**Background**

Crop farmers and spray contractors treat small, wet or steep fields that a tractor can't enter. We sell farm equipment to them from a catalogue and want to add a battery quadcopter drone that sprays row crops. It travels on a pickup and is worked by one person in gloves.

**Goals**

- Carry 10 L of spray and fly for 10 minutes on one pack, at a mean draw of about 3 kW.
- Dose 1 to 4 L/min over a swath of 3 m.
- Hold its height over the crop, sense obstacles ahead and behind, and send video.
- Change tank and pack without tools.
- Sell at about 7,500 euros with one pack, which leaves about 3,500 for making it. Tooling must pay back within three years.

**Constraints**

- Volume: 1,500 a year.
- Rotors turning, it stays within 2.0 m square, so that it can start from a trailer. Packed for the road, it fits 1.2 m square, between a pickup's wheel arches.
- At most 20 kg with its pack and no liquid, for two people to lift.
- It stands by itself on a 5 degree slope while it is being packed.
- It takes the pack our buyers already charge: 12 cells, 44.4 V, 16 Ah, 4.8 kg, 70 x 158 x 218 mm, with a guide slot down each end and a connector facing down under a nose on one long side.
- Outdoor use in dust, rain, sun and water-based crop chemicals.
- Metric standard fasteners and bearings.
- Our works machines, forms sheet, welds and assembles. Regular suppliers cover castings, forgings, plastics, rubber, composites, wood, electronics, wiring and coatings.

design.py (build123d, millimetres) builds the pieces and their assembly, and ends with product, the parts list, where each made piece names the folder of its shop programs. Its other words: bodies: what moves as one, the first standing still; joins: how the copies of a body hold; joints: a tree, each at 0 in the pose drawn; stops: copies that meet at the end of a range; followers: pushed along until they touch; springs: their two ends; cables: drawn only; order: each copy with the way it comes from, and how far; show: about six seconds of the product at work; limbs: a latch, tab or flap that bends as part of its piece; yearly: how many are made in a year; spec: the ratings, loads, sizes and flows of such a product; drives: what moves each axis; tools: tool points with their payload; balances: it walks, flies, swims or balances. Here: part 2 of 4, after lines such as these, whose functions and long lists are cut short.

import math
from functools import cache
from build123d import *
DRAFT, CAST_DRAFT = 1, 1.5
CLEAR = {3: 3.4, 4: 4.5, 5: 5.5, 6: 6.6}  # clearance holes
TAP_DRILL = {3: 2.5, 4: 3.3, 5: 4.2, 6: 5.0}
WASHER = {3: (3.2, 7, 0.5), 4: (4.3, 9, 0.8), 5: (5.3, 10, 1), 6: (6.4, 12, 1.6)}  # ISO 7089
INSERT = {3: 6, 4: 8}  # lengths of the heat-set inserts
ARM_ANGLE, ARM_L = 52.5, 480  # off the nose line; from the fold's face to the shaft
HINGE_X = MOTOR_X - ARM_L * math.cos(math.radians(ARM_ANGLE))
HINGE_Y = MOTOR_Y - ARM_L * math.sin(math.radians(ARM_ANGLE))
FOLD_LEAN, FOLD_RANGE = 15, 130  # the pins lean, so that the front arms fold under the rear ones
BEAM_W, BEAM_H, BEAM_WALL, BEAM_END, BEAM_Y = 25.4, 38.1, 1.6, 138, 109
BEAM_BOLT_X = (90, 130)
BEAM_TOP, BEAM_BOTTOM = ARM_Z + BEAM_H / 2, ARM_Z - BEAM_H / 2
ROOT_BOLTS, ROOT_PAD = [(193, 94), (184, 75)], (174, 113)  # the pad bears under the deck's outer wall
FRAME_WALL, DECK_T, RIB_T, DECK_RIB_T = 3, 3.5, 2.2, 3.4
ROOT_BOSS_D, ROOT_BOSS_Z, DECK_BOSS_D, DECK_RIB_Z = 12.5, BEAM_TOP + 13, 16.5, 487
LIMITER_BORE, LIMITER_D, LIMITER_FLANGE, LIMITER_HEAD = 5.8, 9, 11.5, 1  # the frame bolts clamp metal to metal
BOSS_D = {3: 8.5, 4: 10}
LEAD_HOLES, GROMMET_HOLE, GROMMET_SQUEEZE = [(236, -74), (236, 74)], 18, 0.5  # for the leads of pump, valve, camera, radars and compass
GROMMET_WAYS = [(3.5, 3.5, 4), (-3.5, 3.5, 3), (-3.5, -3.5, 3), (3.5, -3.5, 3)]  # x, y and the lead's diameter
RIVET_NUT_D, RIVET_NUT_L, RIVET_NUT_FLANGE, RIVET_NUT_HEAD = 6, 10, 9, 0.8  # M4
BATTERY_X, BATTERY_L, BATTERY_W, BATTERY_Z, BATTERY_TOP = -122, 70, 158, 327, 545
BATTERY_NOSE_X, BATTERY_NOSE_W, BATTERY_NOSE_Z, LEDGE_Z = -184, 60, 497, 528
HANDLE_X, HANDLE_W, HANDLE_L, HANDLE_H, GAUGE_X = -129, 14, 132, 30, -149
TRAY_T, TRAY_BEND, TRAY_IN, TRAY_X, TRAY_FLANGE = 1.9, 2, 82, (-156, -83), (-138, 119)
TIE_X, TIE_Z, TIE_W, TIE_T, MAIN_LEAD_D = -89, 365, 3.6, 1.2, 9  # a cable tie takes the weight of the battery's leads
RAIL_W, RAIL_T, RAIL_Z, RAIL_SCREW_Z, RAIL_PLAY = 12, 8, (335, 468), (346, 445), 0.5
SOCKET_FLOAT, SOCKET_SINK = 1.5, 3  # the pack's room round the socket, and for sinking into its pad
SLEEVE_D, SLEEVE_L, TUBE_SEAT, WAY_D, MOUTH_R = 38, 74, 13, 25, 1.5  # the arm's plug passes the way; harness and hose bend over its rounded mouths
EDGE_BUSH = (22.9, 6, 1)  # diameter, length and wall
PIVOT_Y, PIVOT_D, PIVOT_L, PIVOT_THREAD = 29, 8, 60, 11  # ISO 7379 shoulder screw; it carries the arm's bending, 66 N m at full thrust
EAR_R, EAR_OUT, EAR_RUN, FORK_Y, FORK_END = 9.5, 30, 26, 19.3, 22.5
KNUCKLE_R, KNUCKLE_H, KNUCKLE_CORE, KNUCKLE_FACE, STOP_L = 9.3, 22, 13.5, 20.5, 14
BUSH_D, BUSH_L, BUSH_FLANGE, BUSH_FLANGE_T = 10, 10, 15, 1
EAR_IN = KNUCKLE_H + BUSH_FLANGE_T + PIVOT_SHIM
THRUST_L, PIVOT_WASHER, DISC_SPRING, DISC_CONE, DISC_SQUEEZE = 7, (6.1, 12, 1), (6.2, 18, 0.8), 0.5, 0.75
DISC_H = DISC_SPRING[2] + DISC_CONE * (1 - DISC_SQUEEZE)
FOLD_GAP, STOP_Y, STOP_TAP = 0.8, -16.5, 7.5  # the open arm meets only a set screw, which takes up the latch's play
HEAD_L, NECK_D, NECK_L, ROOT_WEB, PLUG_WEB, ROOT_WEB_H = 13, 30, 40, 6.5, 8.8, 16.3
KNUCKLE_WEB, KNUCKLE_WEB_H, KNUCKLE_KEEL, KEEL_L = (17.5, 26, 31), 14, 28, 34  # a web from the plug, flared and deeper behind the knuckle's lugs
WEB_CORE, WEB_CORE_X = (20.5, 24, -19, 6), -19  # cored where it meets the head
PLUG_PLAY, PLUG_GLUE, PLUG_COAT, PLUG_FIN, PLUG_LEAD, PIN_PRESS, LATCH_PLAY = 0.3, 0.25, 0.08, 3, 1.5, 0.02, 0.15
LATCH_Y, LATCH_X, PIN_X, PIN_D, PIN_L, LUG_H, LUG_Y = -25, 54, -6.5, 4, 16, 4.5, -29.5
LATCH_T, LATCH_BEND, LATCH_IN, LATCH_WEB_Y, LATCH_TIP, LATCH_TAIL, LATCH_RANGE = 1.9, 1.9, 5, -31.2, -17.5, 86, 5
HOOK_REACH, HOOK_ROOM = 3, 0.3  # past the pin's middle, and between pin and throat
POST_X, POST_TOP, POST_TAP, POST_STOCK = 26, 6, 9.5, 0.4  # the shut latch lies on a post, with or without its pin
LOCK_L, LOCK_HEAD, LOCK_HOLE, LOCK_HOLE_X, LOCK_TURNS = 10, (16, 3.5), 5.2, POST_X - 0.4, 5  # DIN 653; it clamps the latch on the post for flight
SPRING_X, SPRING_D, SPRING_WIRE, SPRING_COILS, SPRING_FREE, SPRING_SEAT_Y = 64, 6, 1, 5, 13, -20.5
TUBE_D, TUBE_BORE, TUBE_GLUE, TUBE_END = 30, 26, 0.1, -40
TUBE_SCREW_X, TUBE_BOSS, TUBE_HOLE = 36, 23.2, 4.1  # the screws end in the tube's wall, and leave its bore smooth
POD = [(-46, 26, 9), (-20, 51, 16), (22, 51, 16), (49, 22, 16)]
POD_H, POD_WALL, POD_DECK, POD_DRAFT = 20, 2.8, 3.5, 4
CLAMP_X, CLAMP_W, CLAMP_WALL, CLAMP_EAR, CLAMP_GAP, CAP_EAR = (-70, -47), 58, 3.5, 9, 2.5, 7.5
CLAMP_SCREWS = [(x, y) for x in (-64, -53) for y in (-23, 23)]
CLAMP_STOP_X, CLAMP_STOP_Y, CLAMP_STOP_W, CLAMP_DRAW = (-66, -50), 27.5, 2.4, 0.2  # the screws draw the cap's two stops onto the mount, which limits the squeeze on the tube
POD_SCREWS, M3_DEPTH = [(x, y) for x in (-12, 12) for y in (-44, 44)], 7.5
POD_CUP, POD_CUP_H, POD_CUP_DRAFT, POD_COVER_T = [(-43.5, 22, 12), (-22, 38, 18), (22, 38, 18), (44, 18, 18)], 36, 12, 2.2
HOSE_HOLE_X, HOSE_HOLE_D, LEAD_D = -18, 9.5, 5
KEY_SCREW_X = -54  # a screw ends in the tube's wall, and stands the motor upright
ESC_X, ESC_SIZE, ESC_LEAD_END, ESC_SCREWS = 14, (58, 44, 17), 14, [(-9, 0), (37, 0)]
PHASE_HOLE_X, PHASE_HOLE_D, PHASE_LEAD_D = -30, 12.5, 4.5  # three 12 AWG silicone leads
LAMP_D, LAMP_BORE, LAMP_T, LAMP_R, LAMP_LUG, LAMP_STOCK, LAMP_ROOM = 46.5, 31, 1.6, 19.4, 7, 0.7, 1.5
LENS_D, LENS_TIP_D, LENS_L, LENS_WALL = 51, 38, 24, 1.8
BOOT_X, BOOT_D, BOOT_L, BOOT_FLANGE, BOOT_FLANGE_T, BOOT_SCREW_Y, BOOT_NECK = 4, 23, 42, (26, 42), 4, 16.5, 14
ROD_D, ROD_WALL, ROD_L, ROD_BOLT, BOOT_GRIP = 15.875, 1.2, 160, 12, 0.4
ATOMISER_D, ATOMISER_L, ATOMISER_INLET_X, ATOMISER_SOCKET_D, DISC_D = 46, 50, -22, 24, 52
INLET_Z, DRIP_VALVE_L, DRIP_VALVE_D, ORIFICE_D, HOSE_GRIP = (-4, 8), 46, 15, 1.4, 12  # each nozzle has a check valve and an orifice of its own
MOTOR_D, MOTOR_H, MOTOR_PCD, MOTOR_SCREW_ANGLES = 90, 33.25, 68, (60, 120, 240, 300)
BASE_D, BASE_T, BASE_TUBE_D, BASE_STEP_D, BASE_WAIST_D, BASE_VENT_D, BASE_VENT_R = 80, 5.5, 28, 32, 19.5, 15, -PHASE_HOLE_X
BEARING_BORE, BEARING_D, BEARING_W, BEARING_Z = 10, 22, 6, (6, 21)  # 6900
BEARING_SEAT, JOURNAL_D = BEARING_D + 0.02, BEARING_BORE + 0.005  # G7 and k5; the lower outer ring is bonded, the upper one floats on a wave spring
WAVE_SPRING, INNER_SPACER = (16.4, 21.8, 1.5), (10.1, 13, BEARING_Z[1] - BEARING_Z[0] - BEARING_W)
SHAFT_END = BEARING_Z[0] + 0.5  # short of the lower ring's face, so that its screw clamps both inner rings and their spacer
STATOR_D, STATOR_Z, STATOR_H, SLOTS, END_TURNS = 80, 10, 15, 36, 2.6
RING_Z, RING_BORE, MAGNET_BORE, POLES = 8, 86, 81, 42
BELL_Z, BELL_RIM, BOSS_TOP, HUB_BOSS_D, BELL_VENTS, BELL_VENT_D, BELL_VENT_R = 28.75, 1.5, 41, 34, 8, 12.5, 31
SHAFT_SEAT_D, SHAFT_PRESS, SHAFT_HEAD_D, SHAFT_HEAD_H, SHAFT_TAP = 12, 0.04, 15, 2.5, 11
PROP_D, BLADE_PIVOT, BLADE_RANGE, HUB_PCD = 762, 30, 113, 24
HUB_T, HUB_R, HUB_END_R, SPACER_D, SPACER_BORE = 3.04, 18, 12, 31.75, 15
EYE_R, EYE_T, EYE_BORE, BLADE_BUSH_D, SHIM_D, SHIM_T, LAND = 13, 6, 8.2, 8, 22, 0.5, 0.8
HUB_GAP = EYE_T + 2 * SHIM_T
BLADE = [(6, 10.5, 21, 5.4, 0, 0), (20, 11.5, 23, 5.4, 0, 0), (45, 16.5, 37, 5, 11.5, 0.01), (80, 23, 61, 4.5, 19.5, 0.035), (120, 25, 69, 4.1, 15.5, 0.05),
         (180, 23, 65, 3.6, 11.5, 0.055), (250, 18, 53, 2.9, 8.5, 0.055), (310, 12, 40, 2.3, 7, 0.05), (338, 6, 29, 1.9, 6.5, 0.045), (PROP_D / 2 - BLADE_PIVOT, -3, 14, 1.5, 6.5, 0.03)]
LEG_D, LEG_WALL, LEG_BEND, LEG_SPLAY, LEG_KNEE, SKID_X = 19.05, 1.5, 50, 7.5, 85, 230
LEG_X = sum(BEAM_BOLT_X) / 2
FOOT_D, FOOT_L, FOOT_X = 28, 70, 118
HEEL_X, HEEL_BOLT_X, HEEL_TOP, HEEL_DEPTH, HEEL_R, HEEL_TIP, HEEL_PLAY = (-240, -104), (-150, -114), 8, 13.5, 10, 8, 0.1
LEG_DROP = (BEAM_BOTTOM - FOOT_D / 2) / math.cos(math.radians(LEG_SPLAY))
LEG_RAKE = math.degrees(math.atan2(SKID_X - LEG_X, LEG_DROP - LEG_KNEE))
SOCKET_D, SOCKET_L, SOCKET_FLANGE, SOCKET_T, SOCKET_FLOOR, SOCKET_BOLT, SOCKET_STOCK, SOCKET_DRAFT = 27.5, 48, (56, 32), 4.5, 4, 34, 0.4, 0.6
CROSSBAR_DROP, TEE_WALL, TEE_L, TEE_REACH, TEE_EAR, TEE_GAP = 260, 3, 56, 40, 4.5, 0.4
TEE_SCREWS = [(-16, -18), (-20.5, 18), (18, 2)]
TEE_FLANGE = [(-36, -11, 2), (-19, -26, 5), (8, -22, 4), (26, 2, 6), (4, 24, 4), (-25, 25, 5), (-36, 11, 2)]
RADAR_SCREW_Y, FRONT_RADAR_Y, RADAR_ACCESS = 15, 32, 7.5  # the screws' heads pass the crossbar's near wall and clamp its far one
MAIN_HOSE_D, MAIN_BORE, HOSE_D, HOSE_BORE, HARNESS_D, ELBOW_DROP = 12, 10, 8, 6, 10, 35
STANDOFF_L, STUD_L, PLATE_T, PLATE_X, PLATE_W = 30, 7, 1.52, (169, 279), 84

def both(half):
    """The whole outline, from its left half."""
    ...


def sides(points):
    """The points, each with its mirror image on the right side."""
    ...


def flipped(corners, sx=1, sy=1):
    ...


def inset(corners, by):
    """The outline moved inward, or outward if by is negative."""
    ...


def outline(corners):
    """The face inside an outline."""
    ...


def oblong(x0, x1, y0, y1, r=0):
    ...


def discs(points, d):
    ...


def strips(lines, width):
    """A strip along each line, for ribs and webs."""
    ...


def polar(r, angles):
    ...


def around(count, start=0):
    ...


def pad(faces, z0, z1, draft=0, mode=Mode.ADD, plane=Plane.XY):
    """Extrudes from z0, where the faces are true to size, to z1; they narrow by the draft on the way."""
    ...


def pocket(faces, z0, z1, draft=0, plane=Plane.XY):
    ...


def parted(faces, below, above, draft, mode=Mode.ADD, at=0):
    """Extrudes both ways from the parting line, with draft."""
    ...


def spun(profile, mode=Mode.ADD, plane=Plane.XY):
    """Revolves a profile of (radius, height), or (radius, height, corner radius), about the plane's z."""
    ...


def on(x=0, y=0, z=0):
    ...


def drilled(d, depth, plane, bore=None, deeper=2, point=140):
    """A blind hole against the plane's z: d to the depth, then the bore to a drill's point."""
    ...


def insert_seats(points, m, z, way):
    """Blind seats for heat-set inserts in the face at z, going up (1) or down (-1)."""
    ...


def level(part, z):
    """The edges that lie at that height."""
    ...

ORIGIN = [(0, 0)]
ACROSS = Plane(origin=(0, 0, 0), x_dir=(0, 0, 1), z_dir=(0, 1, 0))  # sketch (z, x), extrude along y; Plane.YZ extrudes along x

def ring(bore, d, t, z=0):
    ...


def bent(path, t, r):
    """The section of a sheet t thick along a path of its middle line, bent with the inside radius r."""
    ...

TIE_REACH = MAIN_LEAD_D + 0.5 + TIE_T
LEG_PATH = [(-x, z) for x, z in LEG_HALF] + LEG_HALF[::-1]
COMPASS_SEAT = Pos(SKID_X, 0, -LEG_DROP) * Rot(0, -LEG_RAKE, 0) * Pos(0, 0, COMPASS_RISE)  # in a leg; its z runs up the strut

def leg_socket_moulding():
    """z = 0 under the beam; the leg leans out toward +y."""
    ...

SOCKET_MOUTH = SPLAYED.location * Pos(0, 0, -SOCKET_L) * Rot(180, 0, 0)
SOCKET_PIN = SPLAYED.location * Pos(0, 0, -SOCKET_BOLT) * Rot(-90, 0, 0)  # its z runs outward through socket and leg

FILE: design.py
def make_leg_socket():
    with BuildPart() as socket:
        add(leg_socket_moulding())
        drilled(LEG_D, SOCKET_L + LEG_PATH[0][1], Plane(SOCKET_MOUTH), point=118)
        pocket(discs([(x - LEG_X, 0) for x in BEAM_BOLT_X], LIMITER_D), 0, -SOCKET_T)
        pocket(discs(ORIGIN, CLEAR[4]), -20, 20, plane=Plane(SOCKET_PIN))
    return socket.part


def make_leg():
    """Two struts and the skid between them, bent in its XZ."""
    path = [(x, 0, z) for x, z in LEG_PATH]
    with BuildPart() as leg:
        with BuildLine():
            FilletPolyline(*path, radius=LEG_BEND)
        with BuildSketch(Plane(origin=path[0])):
            Circle(LEG_D / 2)
            Circle(LEG_D / 2 - LEG_WALL, mode=Mode.SUBTRACT)
        sweep()
        holes = [(-SOCKET_BOLT, LEG_X), (-SOCKET_BOLT, -LEG_X), (COMPASS_SEAT.position.Z, COMPASS_SEAT.position.X), *((-LEG_DROP, x) for x in HEEL_BOLT_X)]
        pocket(discs(holes, CLEAR[4]), -LEG_D, LEG_D, plane=ACROSS)
    return leg.part


def make_foot():
    return ring(LEG_D, FOOT_D, FOOT_L, -FOOT_L / 2)


def heel_blank():
    """A shoe that runs on behind the skid's bend. z = 0 on the skid's axis."""
    (back, front), slope, high = HEEL_X, math.tan(math.radians(DRAFT)), HEEL_TOP + HEEL_DEPTH
    section = [(FOOT_D / 2 + z * slope, z, r) for z, r in ((HEEL_TOP, 0), (-HEEL_DEPTH, HEEL_R))]
    with BuildPart(mode=Mode.PRIVATE) as blank:
        pad(outline(section + flipped(section[::-1], -1)), back, front, plane=Plane.YZ)
        side = [(HEEL_TOP, back, 0), (HEEL_TOP, front, 0), (-HEEL_DEPTH, front - high * math.tan(math.radians(5 * DRAFT)), 0), (-HEEL_DEPTH, back + HEEL_TIP, 0)]
        pad(outline(side), -FOOT_D, FOOT_D, mode=Mode.INTERSECT, plane=ACROSS)
    return blank.part


def heel_moulding():
    r = (LEG_D + HEEL_PLAY) / 2
    mouth = [(r, 0, 0), (r + HEEL_TOP * math.tan(math.radians(DRAFT)), HEEL_TOP, 0)]
    with BuildPart() as heel:
        add(heel_blank())
        pocket(discs(ORIGIN, 2 * r), *HEEL_X, plane=Plane.YZ)
        pocket(outline(mouth + flipped(mouth[::-1], -1)), *HEEL_X, plane=Plane.YZ)
    return heel.part


def make_skid_heel():
    with BuildPart() as heel:
        add(heel_moulding())
        pocket(discs([(0, x) for x in HEEL_BOLT_X], CLEAR[4]), -FOOT_D, FOOT_D, plane=ACROSS)
    return heel.part


LEGS = [Pos(0, BEAM_Y, BEAM_BOTTOM) * Rot(LEG_SPLAY, 0, 0), Pos(0, -BEAM_Y, BEAM_BOTTOM) * Rot(-LEG_SPLAY, 0, 0)]
TEE_AT = (LEGS[0] * Pos(LEG_X + (CROSSBAR_DROP - LEG_KNEE) * math.tan(math.radians(LEG_RAKE)), 0, -CROSSBAR_DROP)).position
STRUT = (LEGS[0] * Pos(LEG_X, 0, -LEG_KNEE)).position - TEE_AT  # up the front left strut
TEE_ANGLE = 90 - STRUT.get_angle(Vector(0, -1, 0))
TEE_PLANE = Plane(origin=TEE_AT, x_dir=(0, 1, 0), z_dir=Vector(0, 1, 0).cross(STRUT))
CROSSBAR_L = 2 * (TEE_AT.Y - LEG_D / 2 - 2)


TEE_STRUT = Plane(Rot(0, 0, TEE_ANGLE) * ACROSS.location)


def tee_bores():
    with BuildPart(mode=Mode.PRIVATE) as bores:
        pad(discs(ORIGIN, LEG_D), -TEE_L, TEE_L, plane=TEE_STRUT)
        pad(discs(ORIGIN, LEG_D - 0.04), -2 * TEE_REACH, -1, plane=Plane.YZ)
    return bores.part


def make_tee_half():
    """Half of a clamp round a strut and the crossbar's end, which comes from -x."""
    r, lean = LEG_D / 2, Rot(0, 0, TEE_ANGLE)
    with BuildPart() as tee:
        pad(discs(ORIGIN, LEG_D + 2 * TEE_WALL), -TEE_L, TEE_L, plane=TEE_STRUT)
        pad(discs(ORIGIN, LEG_D + 2 * TEE_WALL - 0.4), -2 * TEE_REACH, 0, plane=Plane.YZ)
        with BuildPart(mode=Mode.INTERSECT):
            pad([lean * oblong(-r - 5, r + 5, -TEE_L / 2, TEE_L / 2, 1), oblong(-TEE_REACH, 0, -r - 5, r + 5, 1)], TEE_GAP / 2, 2 * r, 2 * DRAFT)
        pad(outline(TEE_FLANGE), TEE_GAP / 2, TEE_EAR, 2 * DRAFT)
        add(tee_bores(), mode=Mode.SUBTRACT)
        pocket(discs(TEE_SCREWS, CLEAR[4] + 0.2), TEE_EAR, 0, DRAFT)
    return tee.part


def make_tee_cap():
    with BuildPart() as cap:
        add(mirror(make_tee_half(), Plane.XY, mode=Mode.PRIVATE))
    return cap.part


def make_crossbar():
    """Along y; the height radar hangs under it, the obstacle radar stands in front."""
    with BuildPart() as bar:
        pad(discs(ORIGIN, LEG_D), -CROSSBAR_L / 2, CROSSBAR_L / 2, plane=ACROSS)
        pocket(discs(ORIGIN, LEG_D - 2 * LEG_WALL), -CROSSBAR_L / 2, CROSSBAR_L / 2, plane=ACROSS)
        for d, way in ((CLEAR[4], -1), (RADAR_ACCESS, 1)):
            pocket(discs(sides([(0, RADAR_SCREW_Y)]), d), 0, way * LEG_D)
            pocket(discs([(s * FRONT_RADAR_Y, 0) for s in (1, -1)], d), 0, -way * LEG_D, plane=Plane.YZ)
    return bar.part


# ---------------------------------------------------------------- folds: x runs out along the arm from the fold's face, y toward the pivot

LEANING = Plane(Rot(-FOLD_LEAN, 0, 0))  # the fold's own axes, in the left root
PIVOT = (0, PIVOT_Y)
STOP_FACE = Plane(LEANING.location * Pos(-FOLD_GAP, STOP_Y, 0) * Rot(0, 90, 0))


def in_root(x, y):
    """A point of the body's plan, in the front left root."""
    p = Vector(x - HINGE_X, y - HINGE_Y).rotate(Axis.Z, -ARM_ANGLE)
    return p.X, p.Y


PLUG_HOLES = [in_root(x, BEAM_Y) for x in BEAM_BOLT_X]
FOOT_HOLES = [in_root(*p) for p in ROOT_BOLTS]
GATE_PAD = (FOOT_HOLES[1][0], FOOT_HOLES[1][1] - ROOT_BOSS_D / 2 - 0.8)


def stop_tail():
    """The knuckle's tail, whose slanted face the fork's floor meets when the arm is folded."""
    off, along = Vector(*polar(PIVOT_Y - FORK_Y, [FOLD_RANGE - 90])[0]) + Vector(*PIVOT), Vector(*polar(1, [FOLD_RANGE])[0])
    near, far = off + along * 3, off + along * STOP_L
    return outline([(-HEAD_L, 0, 0), (-FOLD_GAP - 0.2, 0, 0), (-FOLD_GAP - 0.2, PIVOT_Y, 0), (near.X, near.Y, 0), (far.X, far.Y, 0), (-HEAD_L, far.Y + 0.5, 0)])


def root_roof(x):
    """All that lies outboard of x, with a back that has draft."""
    lean = 40 * math.tan(math.radians(CAST_DRAFT))
    with BuildPart(mode=Mode.PRIVATE) as room:
        pad(outline([(0, x, 0), (40, x + lean, 0), (40, 40, 0), (-40, 40, 0), (-40, x + lean, 0)]), -80, 80, plane=ACROSS)
    return room.part


def cable_way(d, mouth, end, draft):
    """The core of a passage along x, with a rounded mouth."""
    r, way = d / 2, math.copysign(1, end - mouth)
    with BuildPart(mode=Mode.PRIVATE) as core:
        spun([(0, mouth - way), (r + MOUTH_R + 0.1, mouth - way), (r + MOUTH_R + 0.1, mouth), (r, mouth, MOUTH_R), (r - abs(end - mouth) * math.tan(math.radians(draft)), end), (0, end)], plane=Plane.YZ)
    return core.part


def knuckle_web(start):
    """Its plan, from the plug to the head."""
    (x, y), (near, far, flare), back = start, KNUCKLE_WEB, -HEAD_L + 0.5
    return outline([(x, y - ROOT_WEB / 2, 0), (back + 2, near, 0), (back + 2, flare, 0), (back, flare, 0), (back - 4, far, 9), (x, y + ROOT_WEB / 2, 0)])


def web_core():
    with BuildPart(mode=Mode.PRIVATE) as core:
        pad(oblong(*WEB_CORE, 1.6), 5.5 - HEAD_L, WEB_CORE_X, CAST_DRAFT, plane=Plane.YZ)
    return core.part


def root_casting():
    """A head for the fold, a neck for hose and harness, a plug that goes into the beam and a foot that is bolted under the deck."""
    plug_h, neck_y, outward = BEAM_H / 2 - BEAM_WALL - PLUG_GLUE, NECK_D / 2 - 1.5, Plane(LEANING.location * Plane.YZ.location)
    beam_end, (a, b) = in_root(BEAM_END + 1, BEAM_Y), FOOT_HOLES
    nose, fin, face = BEAM_BOLT_X[0] - 8, BEAM_W / 2 - BEAM_WALL - PLUG_PLAY, BEAM_END + PLUG_COAT
    plug = both([(nose, fin - 2 * PLUG_LEAD, 1), (nose + 8, fin, 0), (face, fin, 0), (face, BEAM_W / 2, 0), (face + 3, BEAM_W / 2, 1)])  # a tapered nose, and a shoulder for the beam's end
    stop = both([(face - plug_h * math.tan(math.radians(CAST_DRAFT)), PLUG_WEB / 2 - 0.2, 0), (face + 3, PLUG_WEB / 2 - 0.6, 1)])  # the same for the beam's top and bottom
    boss = [(ROOT_BOSS_D / 2 + 0.05, plug_h - PLUG_LEAD / 2), (ROOT_BOSS_D / 2 - PLUG_LEAD, plug_h), (0, plug_h)]  # chamfered, to enter the beam
    with BuildPart() as root:
        with BuildPart():  # the head
            pad(discs(ORIGIN, SLEEVE_D + 0.6), -HEAD_L, -FOLD_GAP, CAST_DRAFT, plane=outward)
            pad(oblong(LUG_Y, -WAY_D / 2, -LUG_H, LUG_H, 1), -HEAD_L, -FOLD_GAP - 0.2, CAST_DRAFT, plane=outward)
            with BuildPart():
                pad(oblong(WAY_D / 2, 2 * PIVOT_Y, -KNUCKLE_H - 0.8, KNUCKLE_H + 0.8), -HEAD_L, KNUCKLE_R, CAST_DRAFT, plane=outward)
                with BuildPart(mode=Mode.INTERSECT):
                    pad([stop_tail(), *discs([PIVOT], 2 * KNUCKLE_R)], -EAR_OUT, EAR_OUT, plane=LEANING)
            pocket(oblong(WAY_D / 2 + 4, PIVOT_Y + STOP_L, -KNUCKLE_CORE, KNUCKLE_CORE, 3), KNUCKLE_R, 5 - HEAD_L, CAST_DRAFT, outward)
            add(root_roof(-HEAD_L + 0.01), mode=Mode.INTERSECT)
        with BuildPart():  # the neck
            pad(discs(ORIGIN, NECK_D), -NECK_L, -HEAD_L + 2, plane=Plane.YZ)
            add(root_roof(-NECK_L + 0.01), mode=Mode.INTERSECT)
        webs = [(PLUG_HOLES[0], beam_end), ((2 - NECK_L, -neck_y), (2 - HEAD_L, 3.5 - neck_y)),
                (beam_end, (3 - NECK_L, neck_y + 2)), ((-HEAD_L - 6, 2 - neck_y), a), (a, b), (b, (4 - NECK_L, -neck_y))]
        with BuildPart():
            parted(knuckle_web(beam_end), -KNUCKLE_KEEL - 1, KNUCKLE_WEB_H, CAST_DRAFT)
            keel = [(-ROOT_WEB_H, -2 * NECK_L), (-ROOT_WEB_H, -KEEL_L), (-KNUCKLE_KEEL, -HEAD_L), (-KNUCKLE_KEEL, 0), (-2 * KNUCKLE_KEEL, 0), (-2 * KNUCKLE_KEEL, -2 * NECK_L)]
            pocket(outline([(z, x, 0) for z, x in keel]), 0, 2 * PIVOT_Y, plane=ACROSS)
        parted(oblong(2 - NECK_L, 2 - HEAD_L, neck_y - 2, KNUCKLE_WEB[0] + 2), -2, 2, CAST_DRAFT)
        parted(discs([in_root(*ROOT_PAD)], 9), -BEAM_H / 2, BEAM_H / 2, CAST_DRAFT)
        parted(strips(webs, ROOT_WEB) + strips([(PLUG_HOLES[1], beam_end)], PLUG_WEB) + discs([beam_end], PLUG_WEB + 0.5), -ROOT_WEB_H, ROOT_WEB_H, CAST_DRAFT)
        parted(outline([(*in_root(x, BEAM_Y + y), r) for x, y, r in plug]), -PLUG_FIN / 2, PLUG_FIN / 2, 2 * CAST_DRAFT)
        parted(outline([(*in_root(x, BEAM_Y + y), r) for x, y, r in stop]), -BEAM_H / 2, BEAM_H / 2, CAST_DRAFT)
        for x, y in PLUG_HOLES:
            spun([(r, -z) for r, z in boss[::-1]] + [((ROOT_BOSS_D + 1) / 2, 0)] + boss, plane=on(x, y))
        parted(discs(FOOT_HOLES, ROOT_BOSS_D + 1), -BEAM_H / 2, BEAM_H / 2, CAST_DRAFT)
        parted(oblong(GATE_PAD[0] - 3.5, GATE_PAD[0] + 3.5, GATE_PAD[1], GATE_PAD[1] + 3), -2, 2, CAST_DRAFT)
        for way in (1, -1):
            pocket(discs(PLUG_HOLES + FOOT_HOLES, CLEAR[5] + 1), way * BEAM_H / 2, 0, CAST_DRAFT)
        add([cable_way(WAY_D, -FOLD_GAP, -NECK_L - 1, CAST_DRAFT), web_core()], mode=Mode.SUBTRACT)
    return root.part


def make_left_root():
    with BuildPart() as root:
        add(root_casting())
        for way in (1, -1):
            pocket(discs([PIVOT], KNUCKLE_FACE), way * KNUCKLE_H, way * (KNUCKLE_H + 2), plane=LEANING)
        pocket(discs([PIVOT], BUSH_D), -KNUCKLE_H, KNUCKLE_H, plane=LEANING)
        pocket(discs([(PIN_X, LATCH_Y)], PIN_D - PIN_PRESS), -LUG_H - 1, LUG_H + 1, plane=LEANING)
        drilled(4, STOP_TAP, STOP_FACE, TAP_DRILL[4], 1.5, 118)
    return root.part


def make_right_root():
    with BuildPart() as root:
        add(mirror(make_left_root(), Plane.XZ, mode=Mode.PRIVATE))
    return root.part


def latch_stop_x():
    """Where the latch's bends meet the end of the rib."""
    a = math.radians(LATCH_RANGE)
    return LATCH_X + (LATCH_Y - LATCH_WEB_Y - LATCH_BEND / 5 - (LATCH_Y - LUG_Y) * math.cos(a)) / math.sin(a)


def fork_slot(stock=0):
    return oblong(stock - EAR_IN, EAR_IN - stock, -2 * EAR_R, FORK_END)


def tube_end_casting():
    """A sleeve with a fork on one side, and the latch's rib and post on the other."""
    ear = outline([(1, 0, 0), (EAR_RUN, 0, 0), (EAR_RUN, 14, 4), (EAR_R - 2, PIVOT_Y + EAR_R, EAR_R), (-EAR_R, PIVOT_Y + EAR_R, EAR_R - 1), (-EAR_R, PIVOT_Y - EAR_R + 1, EAR_R - 2), (1, PIVOT_Y - EAR_R + 1, 0)])
    with BuildPart() as end:
        with BuildPart():
            parted(ear, -EAR_OUT, EAR_OUT, CAST_DRAFT)
            pocket(fork_slot(0.25), PIVOT_Y + EAR_R, FORK_Y, DRAFT, ACROSS)
            for way in (1, -1):
                pocket(oblong(5, 20, 5, 15, 3), way * EAR_OUT, way * (TUBE_D / 2 - 2), 2 * CAST_DRAFT)  # cores the ears' roots
        pad(discs(ORIGIN, SLEEVE_D), 0, SLEEVE_L, plane=Plane.YZ)
        parted(oblong(LATCH_X - 7, latch_stop_x(), LUG_Y, 2 - SLEEVE_D / 2), -LUG_H, LUG_H, CAST_DRAFT)
        parted(discs([(TUBE_SCREW_X, 0)], 11), -TUBE_BOSS, TUBE_BOSS, CAST_DRAFT)
        spun([(0, 2 - SLEEVE_D / 2), (LUG_H, 2 - SLEEVE_D / 2), (LUG_H, LATCH_WEB_Y + LUG_H - POST_TOP / 2), (POST_TOP / 2 - POST_STOCK, LATCH_WEB_Y - POST_STOCK), (0, LATCH_WEB_Y - POST_STOCK)],
             plane=ACROSS.shift_origin((POST_X, 0, 0)))
        pocket(discs(ORIGIN, TUBE_D - 0.5), SLEEVE_L, TUBE_SEAT + 0.5, DRAFT, Plane.YZ)
        add(cable_way(WAY_D + 1, 0, TUBE_SEAT + 0.5, 2 * CAST_DRAFT), mode=Mode.SUBTRACT)
    return end.part


def make_tube_end():
    with BuildPart() as end:
        add(tube_end_casting())
        pocket(discs(ORIGIN, TUBE_D + TUBE_GLUE), SLEEVE_L, TUBE_SEAT, plane=Plane.YZ)
        pocket(fork_slot(), PIVOT_Y + EAR_R, FORK_Y, plane=ACROSS)
        pocket(discs([PIVOT], PIVOT_D + 0.02) + discs([(TUBE_SCREW_X, 0)], 4) + discs([(LATCH_X, LATCH_Y)], 4.2), -EAR_OUT, EAR_OUT)
        pocket(discs([PIVOT], BUSH_D + 0.03), -EAR_OUT, 0)
        pocket(discs([(0, POST_X)], 2 * LUG_H), LATCH_WEB_Y, LATCH_WEB_Y - 1, plane=ACROSS)
        drilled(4, POST_TAP, Plane(origin=(POST_X, LATCH_WEB_Y, 0), z_dir=(0, -1, 0)), TAP_DRILL[4])
        pocket(discs([(0, SPRING_X)], SPRING_D + 0.35), LUG_Y, SPRING_SEAT_Y, plane=ACROSS)
    return end.part


HOOK_X, THROAT_Y = PIN_X - PIN_D / 2, LATCH_Y - PIN_D / 2 - HOOK_ROOM
LATCH_SIDE = [(LATCH_TIP, LATCH_WEB_Y - 2, 0), (LATCH_TIP, LATCH_Y - 2, 1), (HOOK_X - 2, LATCH_Y + HOOK_REACH, 0.5), (HOOK_X, LATCH_Y + HOOK_REACH, 0.5),  # lead-in and hook
              (HOOK_X, THROAT_Y, 1.8), (PIN_X + 6, THROAT_Y, 2), (LATCH_X - 10, LATCH_Y + 4.5, 10), (LATCH_X + 7, LATCH_Y + 4.5, 6),
              (LATCH_TAIL, LATCH_Y - 2, 2), (LATCH_TAIL, LATCH_WEB_Y - 2, 0)]

LATCH_PATH = [(y, s * (LATCH_IN + LATCH_T / 2)) for s in (-1, 1) for y in (LATCH_WEB_Y - LATCH_T / 2, LATCH_Y + 6)[::s]]


def latch_channel():
    """It straddles rib and post; its two hooks lie behind the ends of the root's pin."""
    side = LATCH_IN + LATCH_T
    with BuildPart() as latch:
        pad(bent(LATCH_PATH, LATCH_T, LATCH_BEND), LATCH_TIP, LATCH_TAIL, plane=Plane.YZ)
        pad(outline(LATCH_SIDE), -2 * side, 2 * side, mode=Mode.INTERSECT)
        pocket(discs([(LATCH_X, LATCH_Y)], 4.2), -2 * side, 2 * side)
    return latch.part


def make_arm_latch():
    with BuildPart() as latch:
        add(latch_channel())
        pocket(discs([(0, LOCK_HOLE_X)], LOCK_HOLE), LATCH_WEB_Y, LATCH_WEB_Y - LATCH_T, plane=ACROSS)
    return latch.part


def make_latch_spring():
    return ring(SPRING_D - 2 * SPRING_WIRE, SPRING_D, SPRING_SEAT_Y - LATCH_WEB_Y)


# ---------------------------------------------------------------- pods: x outward from the shaft, z up from the arm's axis

MOTOR_SCREWS = polar(MOTOR_PCD / 2, MOTOR_SCREW_ANGLES)
DECK_UNDER = POD_H - POD_DECK


def clamp_shell(x0, x1, z0, z1, way):
    """Half of the clamp round the tube: a shell, and a flange from z0 to z1."""
    half = CLAMP_W / 2
    with BuildPart(mode=Mode.PRIVATE) as shell:
        pad(discs(ORIGIN, TUBE_D + 2 * CLAMP_WALL), x0 - 1, x1 + 1, plane=Plane.YZ)
        pad(oblong(x0 - 1, x1 + 1, -half, half), z0, z1, CAST_DRAFT)
        pad(oblong(x0, x1, -half - 1, half + 1, 5), z0, way * TUBE_D, DRAFT, Mode.INTERSECT)
    return shell.part


def mount_casting():
    with BuildPart() as mount:
        pad(outline(both(POD)), 0, POD_H, POD_DRAFT)
        fillet(level(mount.part, POD_H), 2)
        add(clamp_shell(CLAMP_X[0] - LAMP_STOCK, TUBE_END, 0, CLAMP_EAR, 1))
        pad(oblong(CLAMP_X[0] - LAMP_STOCK, CLAMP_X[0] + 14, -LAMP_LUG / 2 - 0.5, LAMP_LUG / 2 + 0.5), 0, LAMP_R + LAMP_LUG / 2, DRAFT)
        pad(discs([(KEY_SCREW_X, 0)], 11), 0, TUBE_BOSS, CAST_DRAFT)
        with BuildPart(mode=Mode.SUBTRACT):
            pad(outline(inset(both(POD), POD_WALL)), 0, DECK_UNDER, POD_DRAFT)
            pocket(discs(MOTOR_SCREWS, 10), DECK_UNDER, DECK_UNDER - 1, 2 * CAST_DRAFT)
            pocket(strips([((x, y - math.copysign(4.5, y)), (x, y * 1.2)) for x, y in POD_SCREWS], 8.5), DECK_UNDER, -1, CAST_DRAFT)
        pocket(discs(ORIGIN, TUBE_D), CLAMP_X[0] - 5, TUBE_END, plane=Plane.YZ)
        pocket(discs(MOTOR_SCREWS, CLEAR[4] + 0.4) + discs([(PHASE_HOLE_X, 0)], PHASE_HOLE_D), DECK_UNDER - 1, POD_H, 2 * CAST_DRAFT)
    return mount.part


def countersunk(points, m, z):
    for x, y in points:
        spun([(0, 0), (1.12 * m, 0), (CLEAR[m] / 2, CLEAR[m] / 2 - 1.12 * m), (CLEAR[m] / 2, -2 * m), (0, -2 * m)], Mode.SUBTRACT, on(x, y, z))


def make_motor_mount():
    with BuildPart() as mount:
        add(mount_casting())
        pocket(discs(CLAMP_SCREWS, 4), 0, CLAMP_EAR)
        pocket(discs([(KEY_SCREW_X, 0)], 4), 0, TUBE_BOSS)
        for x, y in POD_SCREWS:
            drilled(3, M3_DEPTH, Plane(origin=(x, y, 0), z_dir=(0, 0, -1)), TAP_DRILL[3])
        countersunk(ESC_SCREWS, 3, POD_H)
        pocket(oblong(-CLAMP_W, CLAMP_W, -1, POD_H + 5), CLAMP_X[0], CLAMP_X[0] - 2, plane=Plane.YZ)
        drilled(3, M3_DEPTH, Plane(origin=(CLAMP_X[0], 0, LAMP_R), z_dir=(-1, 0, 0)), TAP_DRILL[3])
    return mount.part


def make_clamp_cap():
    with BuildPart() as cap:
        add(clamp_shell(CLAMP_X[0] + LAMP_ROOM, CLAMP_X[1], -CLAMP_GAP, -CLAMP_GAP - CAP_EAR, -1))  # clear of the lamp's solder joints
        pad([oblong(*CLAMP_STOP_X, y - CLAMP_STOP_W / 2, y + CLAMP_STOP_W / 2, 1) for y in (-CLAMP_STOP_Y, CLAMP_STOP_Y)], -CLAMP_GAP, -CLAMP_DRAW, 2 * CAST_DRAFT)
        pocket(discs(ORIGIN, TUBE_D), CLAMP_X[0] - 5, TUBE_END, plane=Plane.YZ)
        pocket(discs(CLAMP_SCREWS, CLEAR[4] + 0.5), -CLAMP_GAP, -CLAMP_GAP - CAP_EAR, 2 * CAST_DRAFT)
    return cap.part


BOOT_SCREWS = sides([(BOOT_X, BOOT_SCREW_Y)])


def pod_notch():
    """Room for the tube's end and the lamp's lead."""
    with BuildPart(mode=Mode.PRIVATE) as notch:
        pad(discs(ORIGIN, TUBE_D + 0.4), CLAMP_X[0], TUBE_END + 5, plane=Plane.YZ)
        pad(oblong(CLAMP_X[0], TUBE_END + 5, 0, TUBE_D / 2 + 4), 0, -CLAMP_GAP, 5 * DRAFT)
    return notch.part


def make_pod_cover():
    floor = POD_COVER_T - POD_CUP_H
    with BuildPart() as cover:
        pad(outline(both(POD_CUP)), 0, -POD_CUP_H, POD_CUP_DRAFT)
        fillet(level(cover.part, -POD_CUP_H), 5)
        pad(outline(both(POD)), 0, -POD_COVER_T, POD_DRAFT)
        with BuildPart(mode=Mode.SUBTRACT) as room:
            pad(outline(inset(both(POD_CUP), POD_COVER_T)), 0, floor, POD_CUP_DRAFT)
            fillet(level(room.part, floor), 5 - POD_COVER_T)
            pocket(discs(BOOT_SCREWS, BOSS_D[3]), floor, INSERT[3] + 3 - POD_CUP_H, DRAFT)
        insert_seats(BOOT_SCREWS, 3, -POD_CUP_H, 1)
        add(pod_notch(), mode=Mode.SUBTRACT)
        pocket(discs(POD_SCREWS, CLEAR[3]), 0, -POD_COVER_T)
        pocket(discs([(HOSE_HOLE_X, 0)], HOSE_HOLE_D) + discs([(BOOT_X, 0)], LEAD_D), floor, -POD_CUP_H, DRAFT)
    return cover.part


def make_lamp_board():
    """Its z points inboard, its y up."""
    with BuildPart() as board:
        add(ring(LAMP_BORE, LAMP_D, LAMP_T))
        pocket(discs([(0, LAMP_R)], 3.2), 0, LAMP_T)
    return board.part


def make_lamp_lens():
    r0, r1, bore, w = LENS_D / 2, LENS_TIP_D / 2, TUBE_D / 2 + 0.1, LENS_WALL
    with BuildPart() as lens:
        spun([(r0 - w, 0), (r0, 0), (r0 - 0.3, 8, 10), (r1, LENS_L, 2), (bore, LENS_L), (bore, LENS_L - w), (r1 - w + 0.6, LENS_L - w, 0.6), (r0 - w - 0.3, 7.7, 8)])
    return lens.part


def make_nozzle_root():
    """Yields when the rod is knocked. z = 0 on the pod cover."""
    x, y = BOOT_FLANGE[0] / 2, BOOT_FLANGE[1] / 2
    with BuildPart() as boot:
        pad(oblong(-x, x, -y, y, 11), 0, -BOOT_FLANGE_T, DRAFT)
        pad(discs(ORIGIN, BOOT_D + 1), 0, -BOOT_L, DRAFT)
        pocket(discs(ORIGIN, ROD_D - BOOT_GRIP), -BOOT_L, -BOOT_NECK)
        pocket(discs(ORIGIN, ROD_D - 4), -BOOT_NECK, 0, DRAFT)
        pocket(discs(sides([(0, BOOT_SCREW_Y)]), CLEAR[3]), 0, -BOOT_FLANGE_T)
        pocket(discs([(-BOOT_NECK - ROD_BOLT, 0)], CLEAR[3]), -BOOT_D, BOOT_D, plane=ACROSS)
    return boot.part


def make_nozzle_rod():
    with BuildPart() as rod:
        add(ring(ROD_D - 2 * ROD_WALL, ROD_D, ROD_L, -ROD_L))
        pocket(discs([(-ROD_BOLT, 0), (ROD_BOLT - ROD_L, 0)], CLEAR[3]), -ROD_D, ROD_D, plane=ACROSS)
    return rod.part


# ---------------------------------------------------------------- motors and propellers: z from the pod's deck

BASE_TOP = BEARING_Z[1] + BEARING_W
BASE_VENTS = polar(BASE_VENT_R, around(4))
BELL_VENT_SPOTS = polar(BELL_VENT_R, around(BELL_VENTS, 22.5))
HUB_SCREWS = polar(HUB_PCD / 2, around(4, 45))

def make_motor_base():
    seat, waist, floor = BEARING_SEAT / 2, BASE_WAIST_D / 2, BEARING_Z[1] - WAVE_SPRING[2]
    with BuildPart() as base:
        spun([(seat + 0.4, 0), (BASE_D / 2 - 0.4, 0), (BASE_D / 2, 0.4), (BASE_D / 2, BASE_T - 0.4), (BASE_D / 2 - 0.4, BASE_T), (BASE_STEP_D / 2, BASE_T), (BASE_STEP_D / 2, STATOR_Z),
              (BASE_TUBE_D / 2, STATOR_Z), (BASE_TUBE_D / 2, BASE_TOP - 0.5), (BASE_TUBE_D / 2 - 0.5, BASE_TOP), (seat + 0.4, BASE_TOP), (seat, BASE_TOP - 0.4), (seat, floor),
              (waist, floor), (waist, BEARING_Z[0] + BEARING_W), (seat, BEARING_Z[0] + BEARING_W), (seat, 0.4)])
        pocket(discs(MOTOR_SCREWS, 4) + discs(BASE_VENTS, BASE_VENT_D), 0, BASE_T)
    return base.part


def make_motor_bell():
    r, bore, boss = MOTOR_D / 2, SHAFT_SEAT_D / 2, HUB_BOSS_D / 2
    with BuildPart() as bell:
        spun([(bore + 0.4, BELL_Z), (RING_BORE / 2 - 0.4, BELL_Z), (RING_BORE / 2, BELL_Z + 0.4), (RING_BORE / 2, MOTOR_H - BELL_RIM), (r, MOTOR_H - BELL_RIM), (r, MOTOR_H - 0.5), (r - 0.5, MOTOR_H),
              (boss, MOTOR_H), (boss, BOSS_TOP - 0.4), (boss - 0.4, BOSS_TOP), (bore + 0.4, BOSS_TOP), (bore, BOSS_TOP - 0.4), (bore, BELL_Z + 0.4)])
        pocket(discs(HUB_SCREWS, 4) + discs(BELL_VENT_SPOTS, BELL_VENT_D), BELL_Z, BOSS_TOP)
    return bell.part


def make_motor_shaft():
    r, seat, head, top = JOURNAL_D / 2, (SHAFT_SEAT_D + SHAFT_PRESS) / 2, SHAFT_HEAD_D / 2, BOSS_TOP + SHAFT_HEAD_H
    with BuildPart() as shaft:
        spun([(0, SHAFT_END), (r - 0.4, SHAFT_END), (r, SHAFT_END + 0.4), (r, BASE_TOP), (seat - 0.3, BASE_TOP), (seat, BASE_TOP + 0.8), (seat, BOSS_TOP),
              (head, BOSS_TOP), (head, top - 0.4), (head - 0.4, top), (0, top)])
        drilled(6, SHAFT_TAP, Plane(origin=(0, 0, SHAFT_END), z_dir=(0, 0, -1)), TAP_DRILL[6], 3)
    return shaft.part


def hub_outline():
    with BuildSketch(mode=Mode.PRIVATE) as plan:
        add(outline([(-BLADE_PIVOT - HUB_END_R, -HUB_END_R + 1, HUB_END_R - 1), (0, -HUB_R - 0.5, 40), (BLADE_PIVOT + HUB_END_R, -HUB_END_R + 1, HUB_END_R - 1),
                     (BLADE_PIVOT + HUB_END_R, HUB_END_R - 1, HUB_END_R - 1), (0, HUB_R + 0.5, 40), (-BLADE_PIVOT - HUB_END_R, HUB_END_R - 1, HUB_END_R - 1)]))
    return plan.sketch.face()


HUB_HOLES = [((0, 0), SHAFT_HEAD_D + 0.2), *[(p, CLEAR[4]) for p in HUB_SCREWS], ((BLADE_PIVOT, 0), 5.2), ((-BLADE_PIVOT, 0), 5.2)]


def make_hub_plate():
    with BuildPart() as plate:
        pad(hub_outline(), 0, HUB_T)
        pocket([discs([p], d)[0] for p, d in HUB_HOLES], 0, HUB_T)
    return plate.part


def make_hub_spacer():
    with BuildPart() as spacer:
        add(ring(SPACER_BORE, SPACER_D, HUB_GAP))
        pocket(discs(HUB_SCREWS, CLEAR[4]), 0, HUB_GAP)
    return spacer.part


def blade_rows(count=18):
    """The blade's rows at steps that shorten toward both ends, on smooth curves through those given."""
    curves = [Edge.make_spline([(row[0], row[k]) for row in BLADE], parameters=[row[0] for row in BLADE]) for k in range(1, 6)]
    steps = [BLADE[0][0] + (BLADE[-1][0] - BLADE[0][0]) * (1 - math.cos(math.pi * (0.12 + 0.76 * k / (count - 1))) / math.cos(math.pi * 0.12)) / 2 for k in range(count)]
    return [(s, *(c.geom_adaptor().Value(s).Y() for c in curves)) for s in steps]


def blade_point(row, u, side):
    """A point of a section, u from the leading edge (0) to the trailing edge (1); side: 1 above, -1 below, 0 on the camber line."""
    s, lead, chord, thick, pitch, camber = row
    foil = min(max((s - 20) / 50, 0), 1)  # the root's section is symmetric
    shape = (1 - foil) * (4 * u * (1 - u)) ** 0.35 + foil * 2.6 * math.sqrt(u) * (1 - u)
    a, y, z = math.radians(pitch), lead - u * chord, 4 * camber * chord * u * (1 - u)
    return Vector(s, y * math.cos(a), y * math.sin(a) + z + side * (LAND + (thick - LAND) * shape) / 2)


def make_ccw_blade():
    """Along +x from its pivot; the leading edge is toward +y."""
    steps, sections = [0, 0.03, 0.1, 0.22, 0.4, 0.6, 0.8, 0.94, 1], []
    for row in blade_rows():
        upper, lower = ([blade_point(row, u, side) for u in steps] for side in (1, -1))
        skins = [Edge.make_spline(points, parameters=list(range(len(steps)))) for points in (upper, lower[::-1])]
        sections.append(Face(Wire([skins[0], Edge.make_line(upper[-1], lower[-1]), skins[1], Edge.make_line(lower[0], upper[0])])))
    with BuildPart() as blade:
        loft(sections)
        parted(discs(ORIGIN, 2 * EYE_R), -EYE_T / 2, EYE_T / 2, 2 * DRAFT)
        pocket(discs(ORIGIN, EYE_BORE), -EYE_T / 2, EYE_T / 2)
    return blade.part


def make_cw_blade():
    with BuildPart() as blade:
        add(mirror(make_ccw_blade(), Plane.XZ, mode=Mode.PRIVATE))
    return blade.part


# ---------------------------------------------------------------- standard parts

def hexagon(across):
    return outline([(x, y, 0) for x, y in polar(across / math.sqrt(3), around(6))])


@cache
def cap_screw(m, length):
    """ISO 4762"""
    head, key = {3: (5.5, 2.5), 4: (7, 3), 5: (8.5, 4), 6: (10, 5)}[m]
    with BuildPart() as screw:
        spun([(0, -length), (0.38 * m, -length), (m / 2, 0.12 * m - length), (m / 2, 0), (head / 2, 0), (head / 2, 0.9 * m), (0.45 * head, m), (0, m)])
        pocket(hexagon(key), m, 0.45 * m)
    return screw.part


@cache
def button_screw(m, length):
    """ISO 7380"""
    head, key, h = 1.9 * m, {3: 2, 4: 2.5, 5: 3, 6: 4}[m], 0.55 * m
    head = min(head, 10.5)
    with BuildPart() as screw:
        spun([(0, -length), (0.38 * m, -length), (m / 2, 0.12 * m - length), (m / 2, 0), (head / 2, 0), (head / 2, 0.15 * h), (0.42 * head, 0.6 * h), (0.66 * key, h), (0, h)])
        pocket(hexagon(key), h, 0.35 * h)
    return screw.part


def countersunk_screw(m, length):
    """ISO 10642"""
    with BuildPart() as screw:
        spun([(0, -length), (0.4 * m, -length), (m / 2, 0.1 * m - length), (m / 2, -0.62 * m), (1.12 * m, 0), (0, 0)])
        pocket(hexagon(2), 0, -0.44 * m)
    return screw.part


def set_screw(m, length):
    """ISO 4026"""
    with BuildPart() as screw:
        spun([(0, -length), (0.38 * m, -length), (m / 2, 0.12 * m - length), (m / 2, 0), (0, 0)])
        pocket(hexagon(m / 2), 0, -0.58 * m)
    return screw.part


def make_pivot_bolt():
    """ISO 7379: a ground shoulder and an M6 thread."""
    end = -PIVOT_L - PIVOT_THREAD
    with BuildPart() as screw:
        spun([(0, end), (2.3, end), (3, end + 0.7), (3, -PIVOT_L), (PIVOT_D / 2 - 0.3, -PIVOT_L), (PIVOT_D / 2 - 0.015, 0.3 - PIVOT_L), (PIVOT_D / 2 - 0.015, 0), (6.5, 0), (6.5, 5), (6, 5.5), (0, 5.5)])
        pocket(hexagon(4), 5.5, 2.2)
    return screw.part


def make_disc_spring():
    """DIN 2093, as it is squeezed; its inner rim stands on z = 0."""
    (bore, d, t), cone = DISC_SPRING, DISC_H - DISC_SPRING[2]
    with BuildPart() as disc:
        spun([(bore / 2, 0), (d / 2, cone), (d / 2, DISC_H), (bore / 2, t)])
    return disc.part


def make_lock_screw():
    """DIN 653, with a coarse knurl"""
    d, h = LOCK_HEAD
    with BuildPart() as screw:
        spun([(0, -LOCK_L), (1.5, -LOCK_L), (2, 0.5 - LOCK_L), (2, 0), (d / 2 - 0.4, 0), (d / 2, 0.4), (d / 2, h - 0.4), (d / 2 - 0.4, h), (0, h)])
        pocket(discs(polar(d / 2 + 0.1, around(24)), 1), 0, h)
    return screw.part


def make_limiter(length):
    """A flanged steel sleeve that takes a bolt's clamp off the plastic round it. z = 0 under its flange."""
    r, flange = LIMITER_D / 2, LIMITER_FLANGE / 2
    with BuildPart() as sleeve:
        spun([(LIMITER_BORE / 2, -length), (r - 0.3, -length), (r, 0.3 - length), (r, 0), (flange, 0), (flange, LIMITER_HEAD), (LIMITER_BORE / 2, LIMITER_HEAD)])
    return sleeve.part


def make_rivet_nut():
    """z = 0 under its flange. The bulge that setting raises behind the wall is left off"""
    with BuildPart() as nut:
        spun([(2, -RIVET_NUT_L), (RIVET_NUT_D / 2, -RIVET_NUT_L), (RIVET_NUT_D / 2, 0), (RIVET_NUT_FLANGE / 2, 0), (RIVET_NUT_FLANGE / 2, RIVET_NUT_HEAD), (2, RIVET_NUT_HEAD)])
    return nut.part


def make_cable_tie():
    """Through two slots in the tray's left side, and round both heavy leads and the data lead."""
    band = (TRAY_IN, TRAY_IN + TRAY_T + MAIN_LEAD_D + 1.2, TIE_Z - TIE_REACH + TIE_T / 2, TIE_Z + TIE_REACH - TIE_T / 2)
    with BuildPart() as tie:
        pad(oblong(*(v + s * TIE_T for v, s in zip(band, (-1, 1, -1, 1))), TIE_T + 0.5), TIE_X - TIE_W / 2, TIE_X + TIE_W / 2, plane=Plane.YZ)
        pad(oblong(band[1] + 0.5, band[1] + 5, TIE_Z - 3, TIE_Z + 3, 1), TIE_X - 3.2, TIE_X + 3.2, plane=Plane.YZ)
        pocket(oblong(*band, 0.5), TIE_X - 4, TIE_X + 4, plane=Plane.YZ)
    return tie.part


@cache
def locknut(m):
    """ISO 10511"""
    across, body, h = {3: (5.5, 2.4, 4), 4: (7, 3.2, 5), 5: (8, 4.7, 6.2), 6: (10, 5.2, 7)}[m]
    with BuildPart() as nut:
        pad(hexagon(across), 0, body)
        spun([(0, body), (0.47 * across, body), (0.4 * across, h), (0, h)])
        pocket(discs(ORIGIN, m), 0, h)
    return nut.part


def thin_nut(m):
    """ISO 4035"""
    across, h = {6: (10, 3.2)}[m]
    with BuildPart() as nut:
        pad(hexagon(across), 0, h)
        pocket(discs(ORIGIN, m), 0, h)
    return nut.part


def washer(m):
    return ring(*WASHER[m])


def heat_insert(m):
    return ring(m, m + 1, INSERT[m], -INSERT[m])


def make_catch_pin():
    """ISO 2338"""
    with BuildPart() as pin:
        spun([(0, 0), (PIN_D / 2 - 0.4, 0), (PIN_D / 2, 0.4), (PIN_D / 2, PIN_L - 0.4), (PIN_D / 2 - 0.4, PIN_L), (0, PIN_L)])
    return pin.part


def make_standoff(length):
    """Hexagonal, M3 outside below and inside above."""
    with BuildPart() as post:
        pad(hexagon(5.5), 0, length)
        pad(discs(ORIGIN, 3), 0, -STUD_L)
        pocket(discs(ORIGIN, 3), length, length - 8)
    return post.part


def make_pivot_bush():
    """Flanged polymer bush; z = 0 under its flange."""
    bore = PIVOT_D / 2 + 0.025
    with BuildPart() as bush:
        spun([(bore, -BUSH_L + BUSH_FLANGE_T), (BUSH_D / 2, -BUSH_L + BUSH_FLANGE_T), (BUSH_D / 2, 0), (BUSH_FLANGE / 2, 0), (BUSH_FLANGE / 2, BUSH_FLANGE_T), (bore, BUSH_FLANGE_T)])
    return bush.part


def make_grommet(hole, wall, lip, collar=0):
    """z = 0 on the wall, which lies behind; a collar lines what stands in front."""
    r, bore, thick = hole / 2, hole / 2 - 0.9 * lip, 0.75 * lip
    with BuildPart() as grommet:
        spun([(bore, collar or thick), (r + lip, collar or thick, lip / 2), (r + lip, 0), (r, 0), (r, -wall), (r + lip, -wall), (r + lip, -wall - thick, lip / 2), (bore, -wall - thick)])
    return grommet.part


def make_lead_grommet():
    """Its hole squeezes it onto its leads. It is slit from its rim to each way; the slits are left off"""
    r, inside = GROMMET_HOLE / 2, -FRAME_WALL - 1.5
    with BuildPart() as grommet:
        spun([(0, 2), (r + 2.5, 2, 1), (r + 2.5, 0), (r + GROMMET_SQUEEZE, 0), (r + GROMMET_SQUEEZE, -FRAME_WALL), (r + 1.2, -FRAME_WALL), (r - 0.5, inside), (0, inside)])
        pocket([discs([(x, -y)], d - 0.2)[0] for x, y, d in GROMMET_WAYS], 2, inside)
    return grommet.part


def make_edge_bush():
    """Lines the neck's inner end, where harness and hose slide. z = 0 under its flange. Its slit is left off"""
    d, length, wall = EDGE_BUSH
    r = d / 2
    with BuildPart() as bush:
        spun([(r - wall, -length), (r, -length), (r, 0), (r + wall, 0), (r + wall, 1.5, 0.5), (r - wall, 1.5, 1.4)])
    return bush.part


def raceway(play=0):
    r, z = 6.5 + play, BEARING_W / 2
    return [(r, 0), (r, z - 1.5 - play), (r + 0.7, z - 1.5 - play), (r + 0.7, z + 1.5 + play), (r, z + 1.5 + play), (r, BEARING_W)]


def make_bearing_inner():
    with BuildPart() as inner:
        spun([(BEARING_BORE / 2, BEARING_W), (BEARING_BORE / 2, 0), *raceway()])
    return inner.part


def make_bearing_outer():
    with BuildPart() as outer:
        spun([(BEARING_D / 2, BEARING_W), (BEARING_D / 2, 0), *raceway(0.03)])
    return outer.part


# ---------------------------------------------------------------- bought units

def make_arm_tube():
    """Its outer end is drilled for a left arm and for a right one."""
    with BuildPart() as tube:
        pad(discs(ORIGIN, TUBE_D), TUBE_SEAT, ARM_L + TUBE_END, plane=Plane.YZ)
        pocket(discs(ORIGIN, TUBE_BORE), TUBE_SEAT, ARM_L + TUBE_END, plane=Plane.YZ)
        for x, lean in ((TUBE_SCREW_X, 0), (ARM_L + KEY_SCREW_X, FOLD_LEAN), (ARM_L + KEY_SCREW_X, -FOLD_LEAN)):
            pocket(discs([(x, 0)], TUBE_HOLE), -TUBE_D, TUBE_D, plane=Plane(Rot(lean, 0, 0)))
    return tube.part


def make_stator():
    """A wound stack of 36 teeth on its hub."""
    r, top = STATOR_D / 2, STATOR_Z + STATOR_H
    with BuildPart() as stator:
        spun([(BASE_TUBE_D / 2 + 0.03, STATOR_Z), (r, STATOR_Z), (r, top), (BASE_TUBE_D / 2 + 0.03, top)])
        spun([(r - 11, STATOR_Z - END_TURNS, 2), (r - 1.5, STATOR_Z - END_TURNS, 2), (r - 1.5, top + END_TURNS, 2), (r - 11, top + END_TURNS, 2)])
        pocket(strips(zip(polar(r - 10, around(SLOTS)), polar(r + 1, around(SLOTS))), 1), 0, MOTOR_H)
        pocket(discs(polar(22, around(8)), 9), 0, MOTOR_H)
    return stator.part


def make_magnet_ring():
    """A steel ring lined with 42 magnets."""
    r, low = RING_BORE / 2 + 0.03, STATOR_Z - 0.5
    with BuildPart() as rotor:
        add(ring(MAGNET_BORE, RING_BORE + 1, STATOR_H + 1, low))
        pocket(strips(zip(polar(r - 4, around(POLES)), polar(r + 2, around(POLES))), 1), 0, MOTOR_H)
        add(ring(2 * r, MOTOR_D, MOTOR_H - BELL_RIM - RING_Z, RING_Z))
    return rotor.part


def make_speed_controller():
    """A potted board on its heat plate, with two capacitors and a deeper end for its leads. z = 0 on the plate."""
    l, w, h = ESC_SIZE
    with BuildPart() as esc:
        pad(oblong(-l / 2, l / 2, -w / 2, w / 2, 4), 0, -10)
        pad(oblong(-l / 2, ESC_LEAD_END - l / 2, -w / 2, w / 2, 4), -10, -h)
        pad(discs([(y, 6 - h) for y in (-14, 14)], 12), -l / 2 + 26, l / 2 - 6, plane=Plane.YZ)
        pocket(discs([(x - ESC_X, y) for x, y in ESC_SCREWS], 3), 0, -7)
    return esc.part


def make_atomiser():
    """A sealed motor in a housing with a hose inlet, on a socket for the rod. z = 0 under the rod's end."""
    r, socket = ATOMISER_D / 2, ATOMISER_SOCKET_D / 2
    with BuildPart() as body:
        spun([(0, 0), (ROD_D / 2 + 0.1, 0), (ROD_D / 2 + 0.1, 22), (socket, 22), (socket, 0, 3), (r, -8, 4), (r, -ATOMISER_L + 8, 2), (r - 6, -ATOMISER_L), (2.05, -ATOMISER_L), (2.05, 10 - ATOMISER_L), (0, 10 - ATOMISER_L)])
        pad(discs([(ATOMISER_INLET_X, 0)], 13), -22, INLET_Z[1])
        pocket(discs([(ATOMISER_INLET_X, 0)], HOSE_D), *INLET_Z)
        pocket(discs([(ATOMISER_INLET_X + 1, 0)], 3.5), INLET_Z[0], -19)  # the passage in its wall, down to the disc
        pocket(oblong(ATOMISER_INLET_X, -10, -2, 2, 1), -16, -20)
        pocket(discs([(-12, 0)], 3.5), -18, -ATOMISER_L)
        pocket(discs([(ROD_BOLT, 0)], CLEAR[3]), -r, r, plane=ACROSS)
    return body.part


def make_drip_valve():
    """A stem for the atomiser's inlet, a diaphragm under a cap at its side, and a push-in socket. z = 0 at the stem's end. The diaphragm is left out"""
    r, stem, seat = DRIP_VALVE_D / 2, HOSE_GRIP + 2, DRIP_VALVE_L - HOSE_GRIP
    with BuildPart() as valve:
        spun([(0, 0), (HOSE_D / 2 - 0.5, 0), (HOSE_D / 2, 0.5), (HOSE_D / 2, stem), (r, stem, 1.5), (r, DRIP_VALVE_L, 1), (0, DRIP_VALVE_L)])
        pad(discs([(0, stem + 11)], DRIP_VALVE_D - 1), 0, -r - 2, plane=Plane.YZ)
        pad(discs([(0, stem + 11)], DRIP_VALVE_D + 4), -r - 2, -r - 12, DRAFT, plane=Plane.YZ)
        spun([(0, 0), (2.5, 0), (2.5, stem), (ORIFICE_D / 2, stem), (ORIFICE_D / 2, stem + 1), (HOSE_BORE / 2, stem + 1), (HOSE_BORE / 2, seat), (HOSE_D / 2 + 0.1, seat),
              (HOSE_D / 2 + 0.1, DRIP_VALVE_L), (0, DRIP_VALVE_L)], Mode.SUBTRACT)
    return valve.part


def make_atomiser_disc():
    r, z = DISC_D / 2, -ATOMISER_L
    with BuildPart() as disc:
        spun([(0, z + 10), (2, z + 10), (2, z - 1), (6, z - 1), (6, z - 6), (r - 6, z - 6), (r - 1, z - 3), (r, z - 4), (r - 5, z - 8), (0, z - 8)])
        pad(strips(zip(polar(9, around(12)), polar(r - 6, around(12))), 1), z - 6, z - 4)
    return disc.part


def make_battery():
    """z as it stands in the tray."""
    x0, x1, y = BATTERY_X - BATTERY_L / 2, BATTERY_X + BATTERY_L / 2, BATTERY_W / 2
    with BuildPart() as pack:
        pad(oblong(x0, x1, -y, y, 5), BATTERY_Z, BATTERY_TOP)
        pad(oblong(BATTERY_NOSE_X + 7, x0 + 5, -BATTERY_NOSE_W / 2, BATTERY_NOSE_W / 2, 3), BATTERY_NOSE_Z, BATTERY_TOP)
        fillet(level(pack.part, BATTERY_TOP), 2)
        pad(oblong(BATTERY_NOSE_X, x0 + 5, -BATTERY_NOSE_W / 2 - 0.5, BATTERY_NOSE_W / 2 + 0.5, 3), BATTERY_NOSE_Z, LEDGE_Z)
        slot = RAIL_W / 2 + RAIL_PLAY
        pocket([oblong(BATTERY_X - slot, BATTERY_X + slot, *sorted((s * (TRAY_IN - RAIL_T - RAIL_PLAY), s * y))) for s in (1, -1)], BATTERY_Z, RAIL_Z[1] + 3)
        pocket([oblong(BATTERY_X - slot - 2, BATTERY_X + slot + 2, *sorted((s * (TRAY_IN - RAIL_T - RAIL_PLAY - 2), s * (y + 3)))) for s in (1, -1)], BATTERY_Z, BATTERY_Z + 7.5, 15)  # flared mouths
        pocket(oblong(x0 + 9, x1 - 6, 8 - y, y - 8, 4), BATTERY_TOP, BATTERY_TOP - 1)  # the lid's rim
        pocket(socket_nose(SOCKET_FLOAT), BATTERY_NOSE_Z, BATTERY_NOSE_Z + 12 + SOCKET_SINK)
        pad(socket_slots(), BATTERY_NOSE_Z + 12 + SOCKET_SINK, BATTERY_NOSE_Z + SOCKET_SINK)  # its two blades
        pocket(gauge_plan(), BATTERY_TOP, BATTERY_TOP - 2)
        pocket(gauge_plan(2), BATTERY_TOP - 2, BATTERY_TOP - 4)
        add(make_battery_handle(), mode=Mode.SUBTRACT)
    return pack.part


def gauge_plan(grown=0):
    return oblong(GAUGE_X - 6 - grown, GAUGE_X + 6 + grown, -21 - grown, 21 + grown, 3)


def make_battery_gauge():
    with BuildPart() as gauge:
        pad(gauge_plan(), BATTERY_TOP - 2, BATTERY_TOP + 0.5)
        pad(gauge_plan(2), BATTERY_TOP - 2, BATTERY_TOP - 4)
        pad(discs([(GAUGE_X, -12)], 9), BATTERY_TOP, BATTERY_TOP + 1.5)
        add(make_battery_lamp(), mode=Mode.SUBTRACT)
    return gauge.part
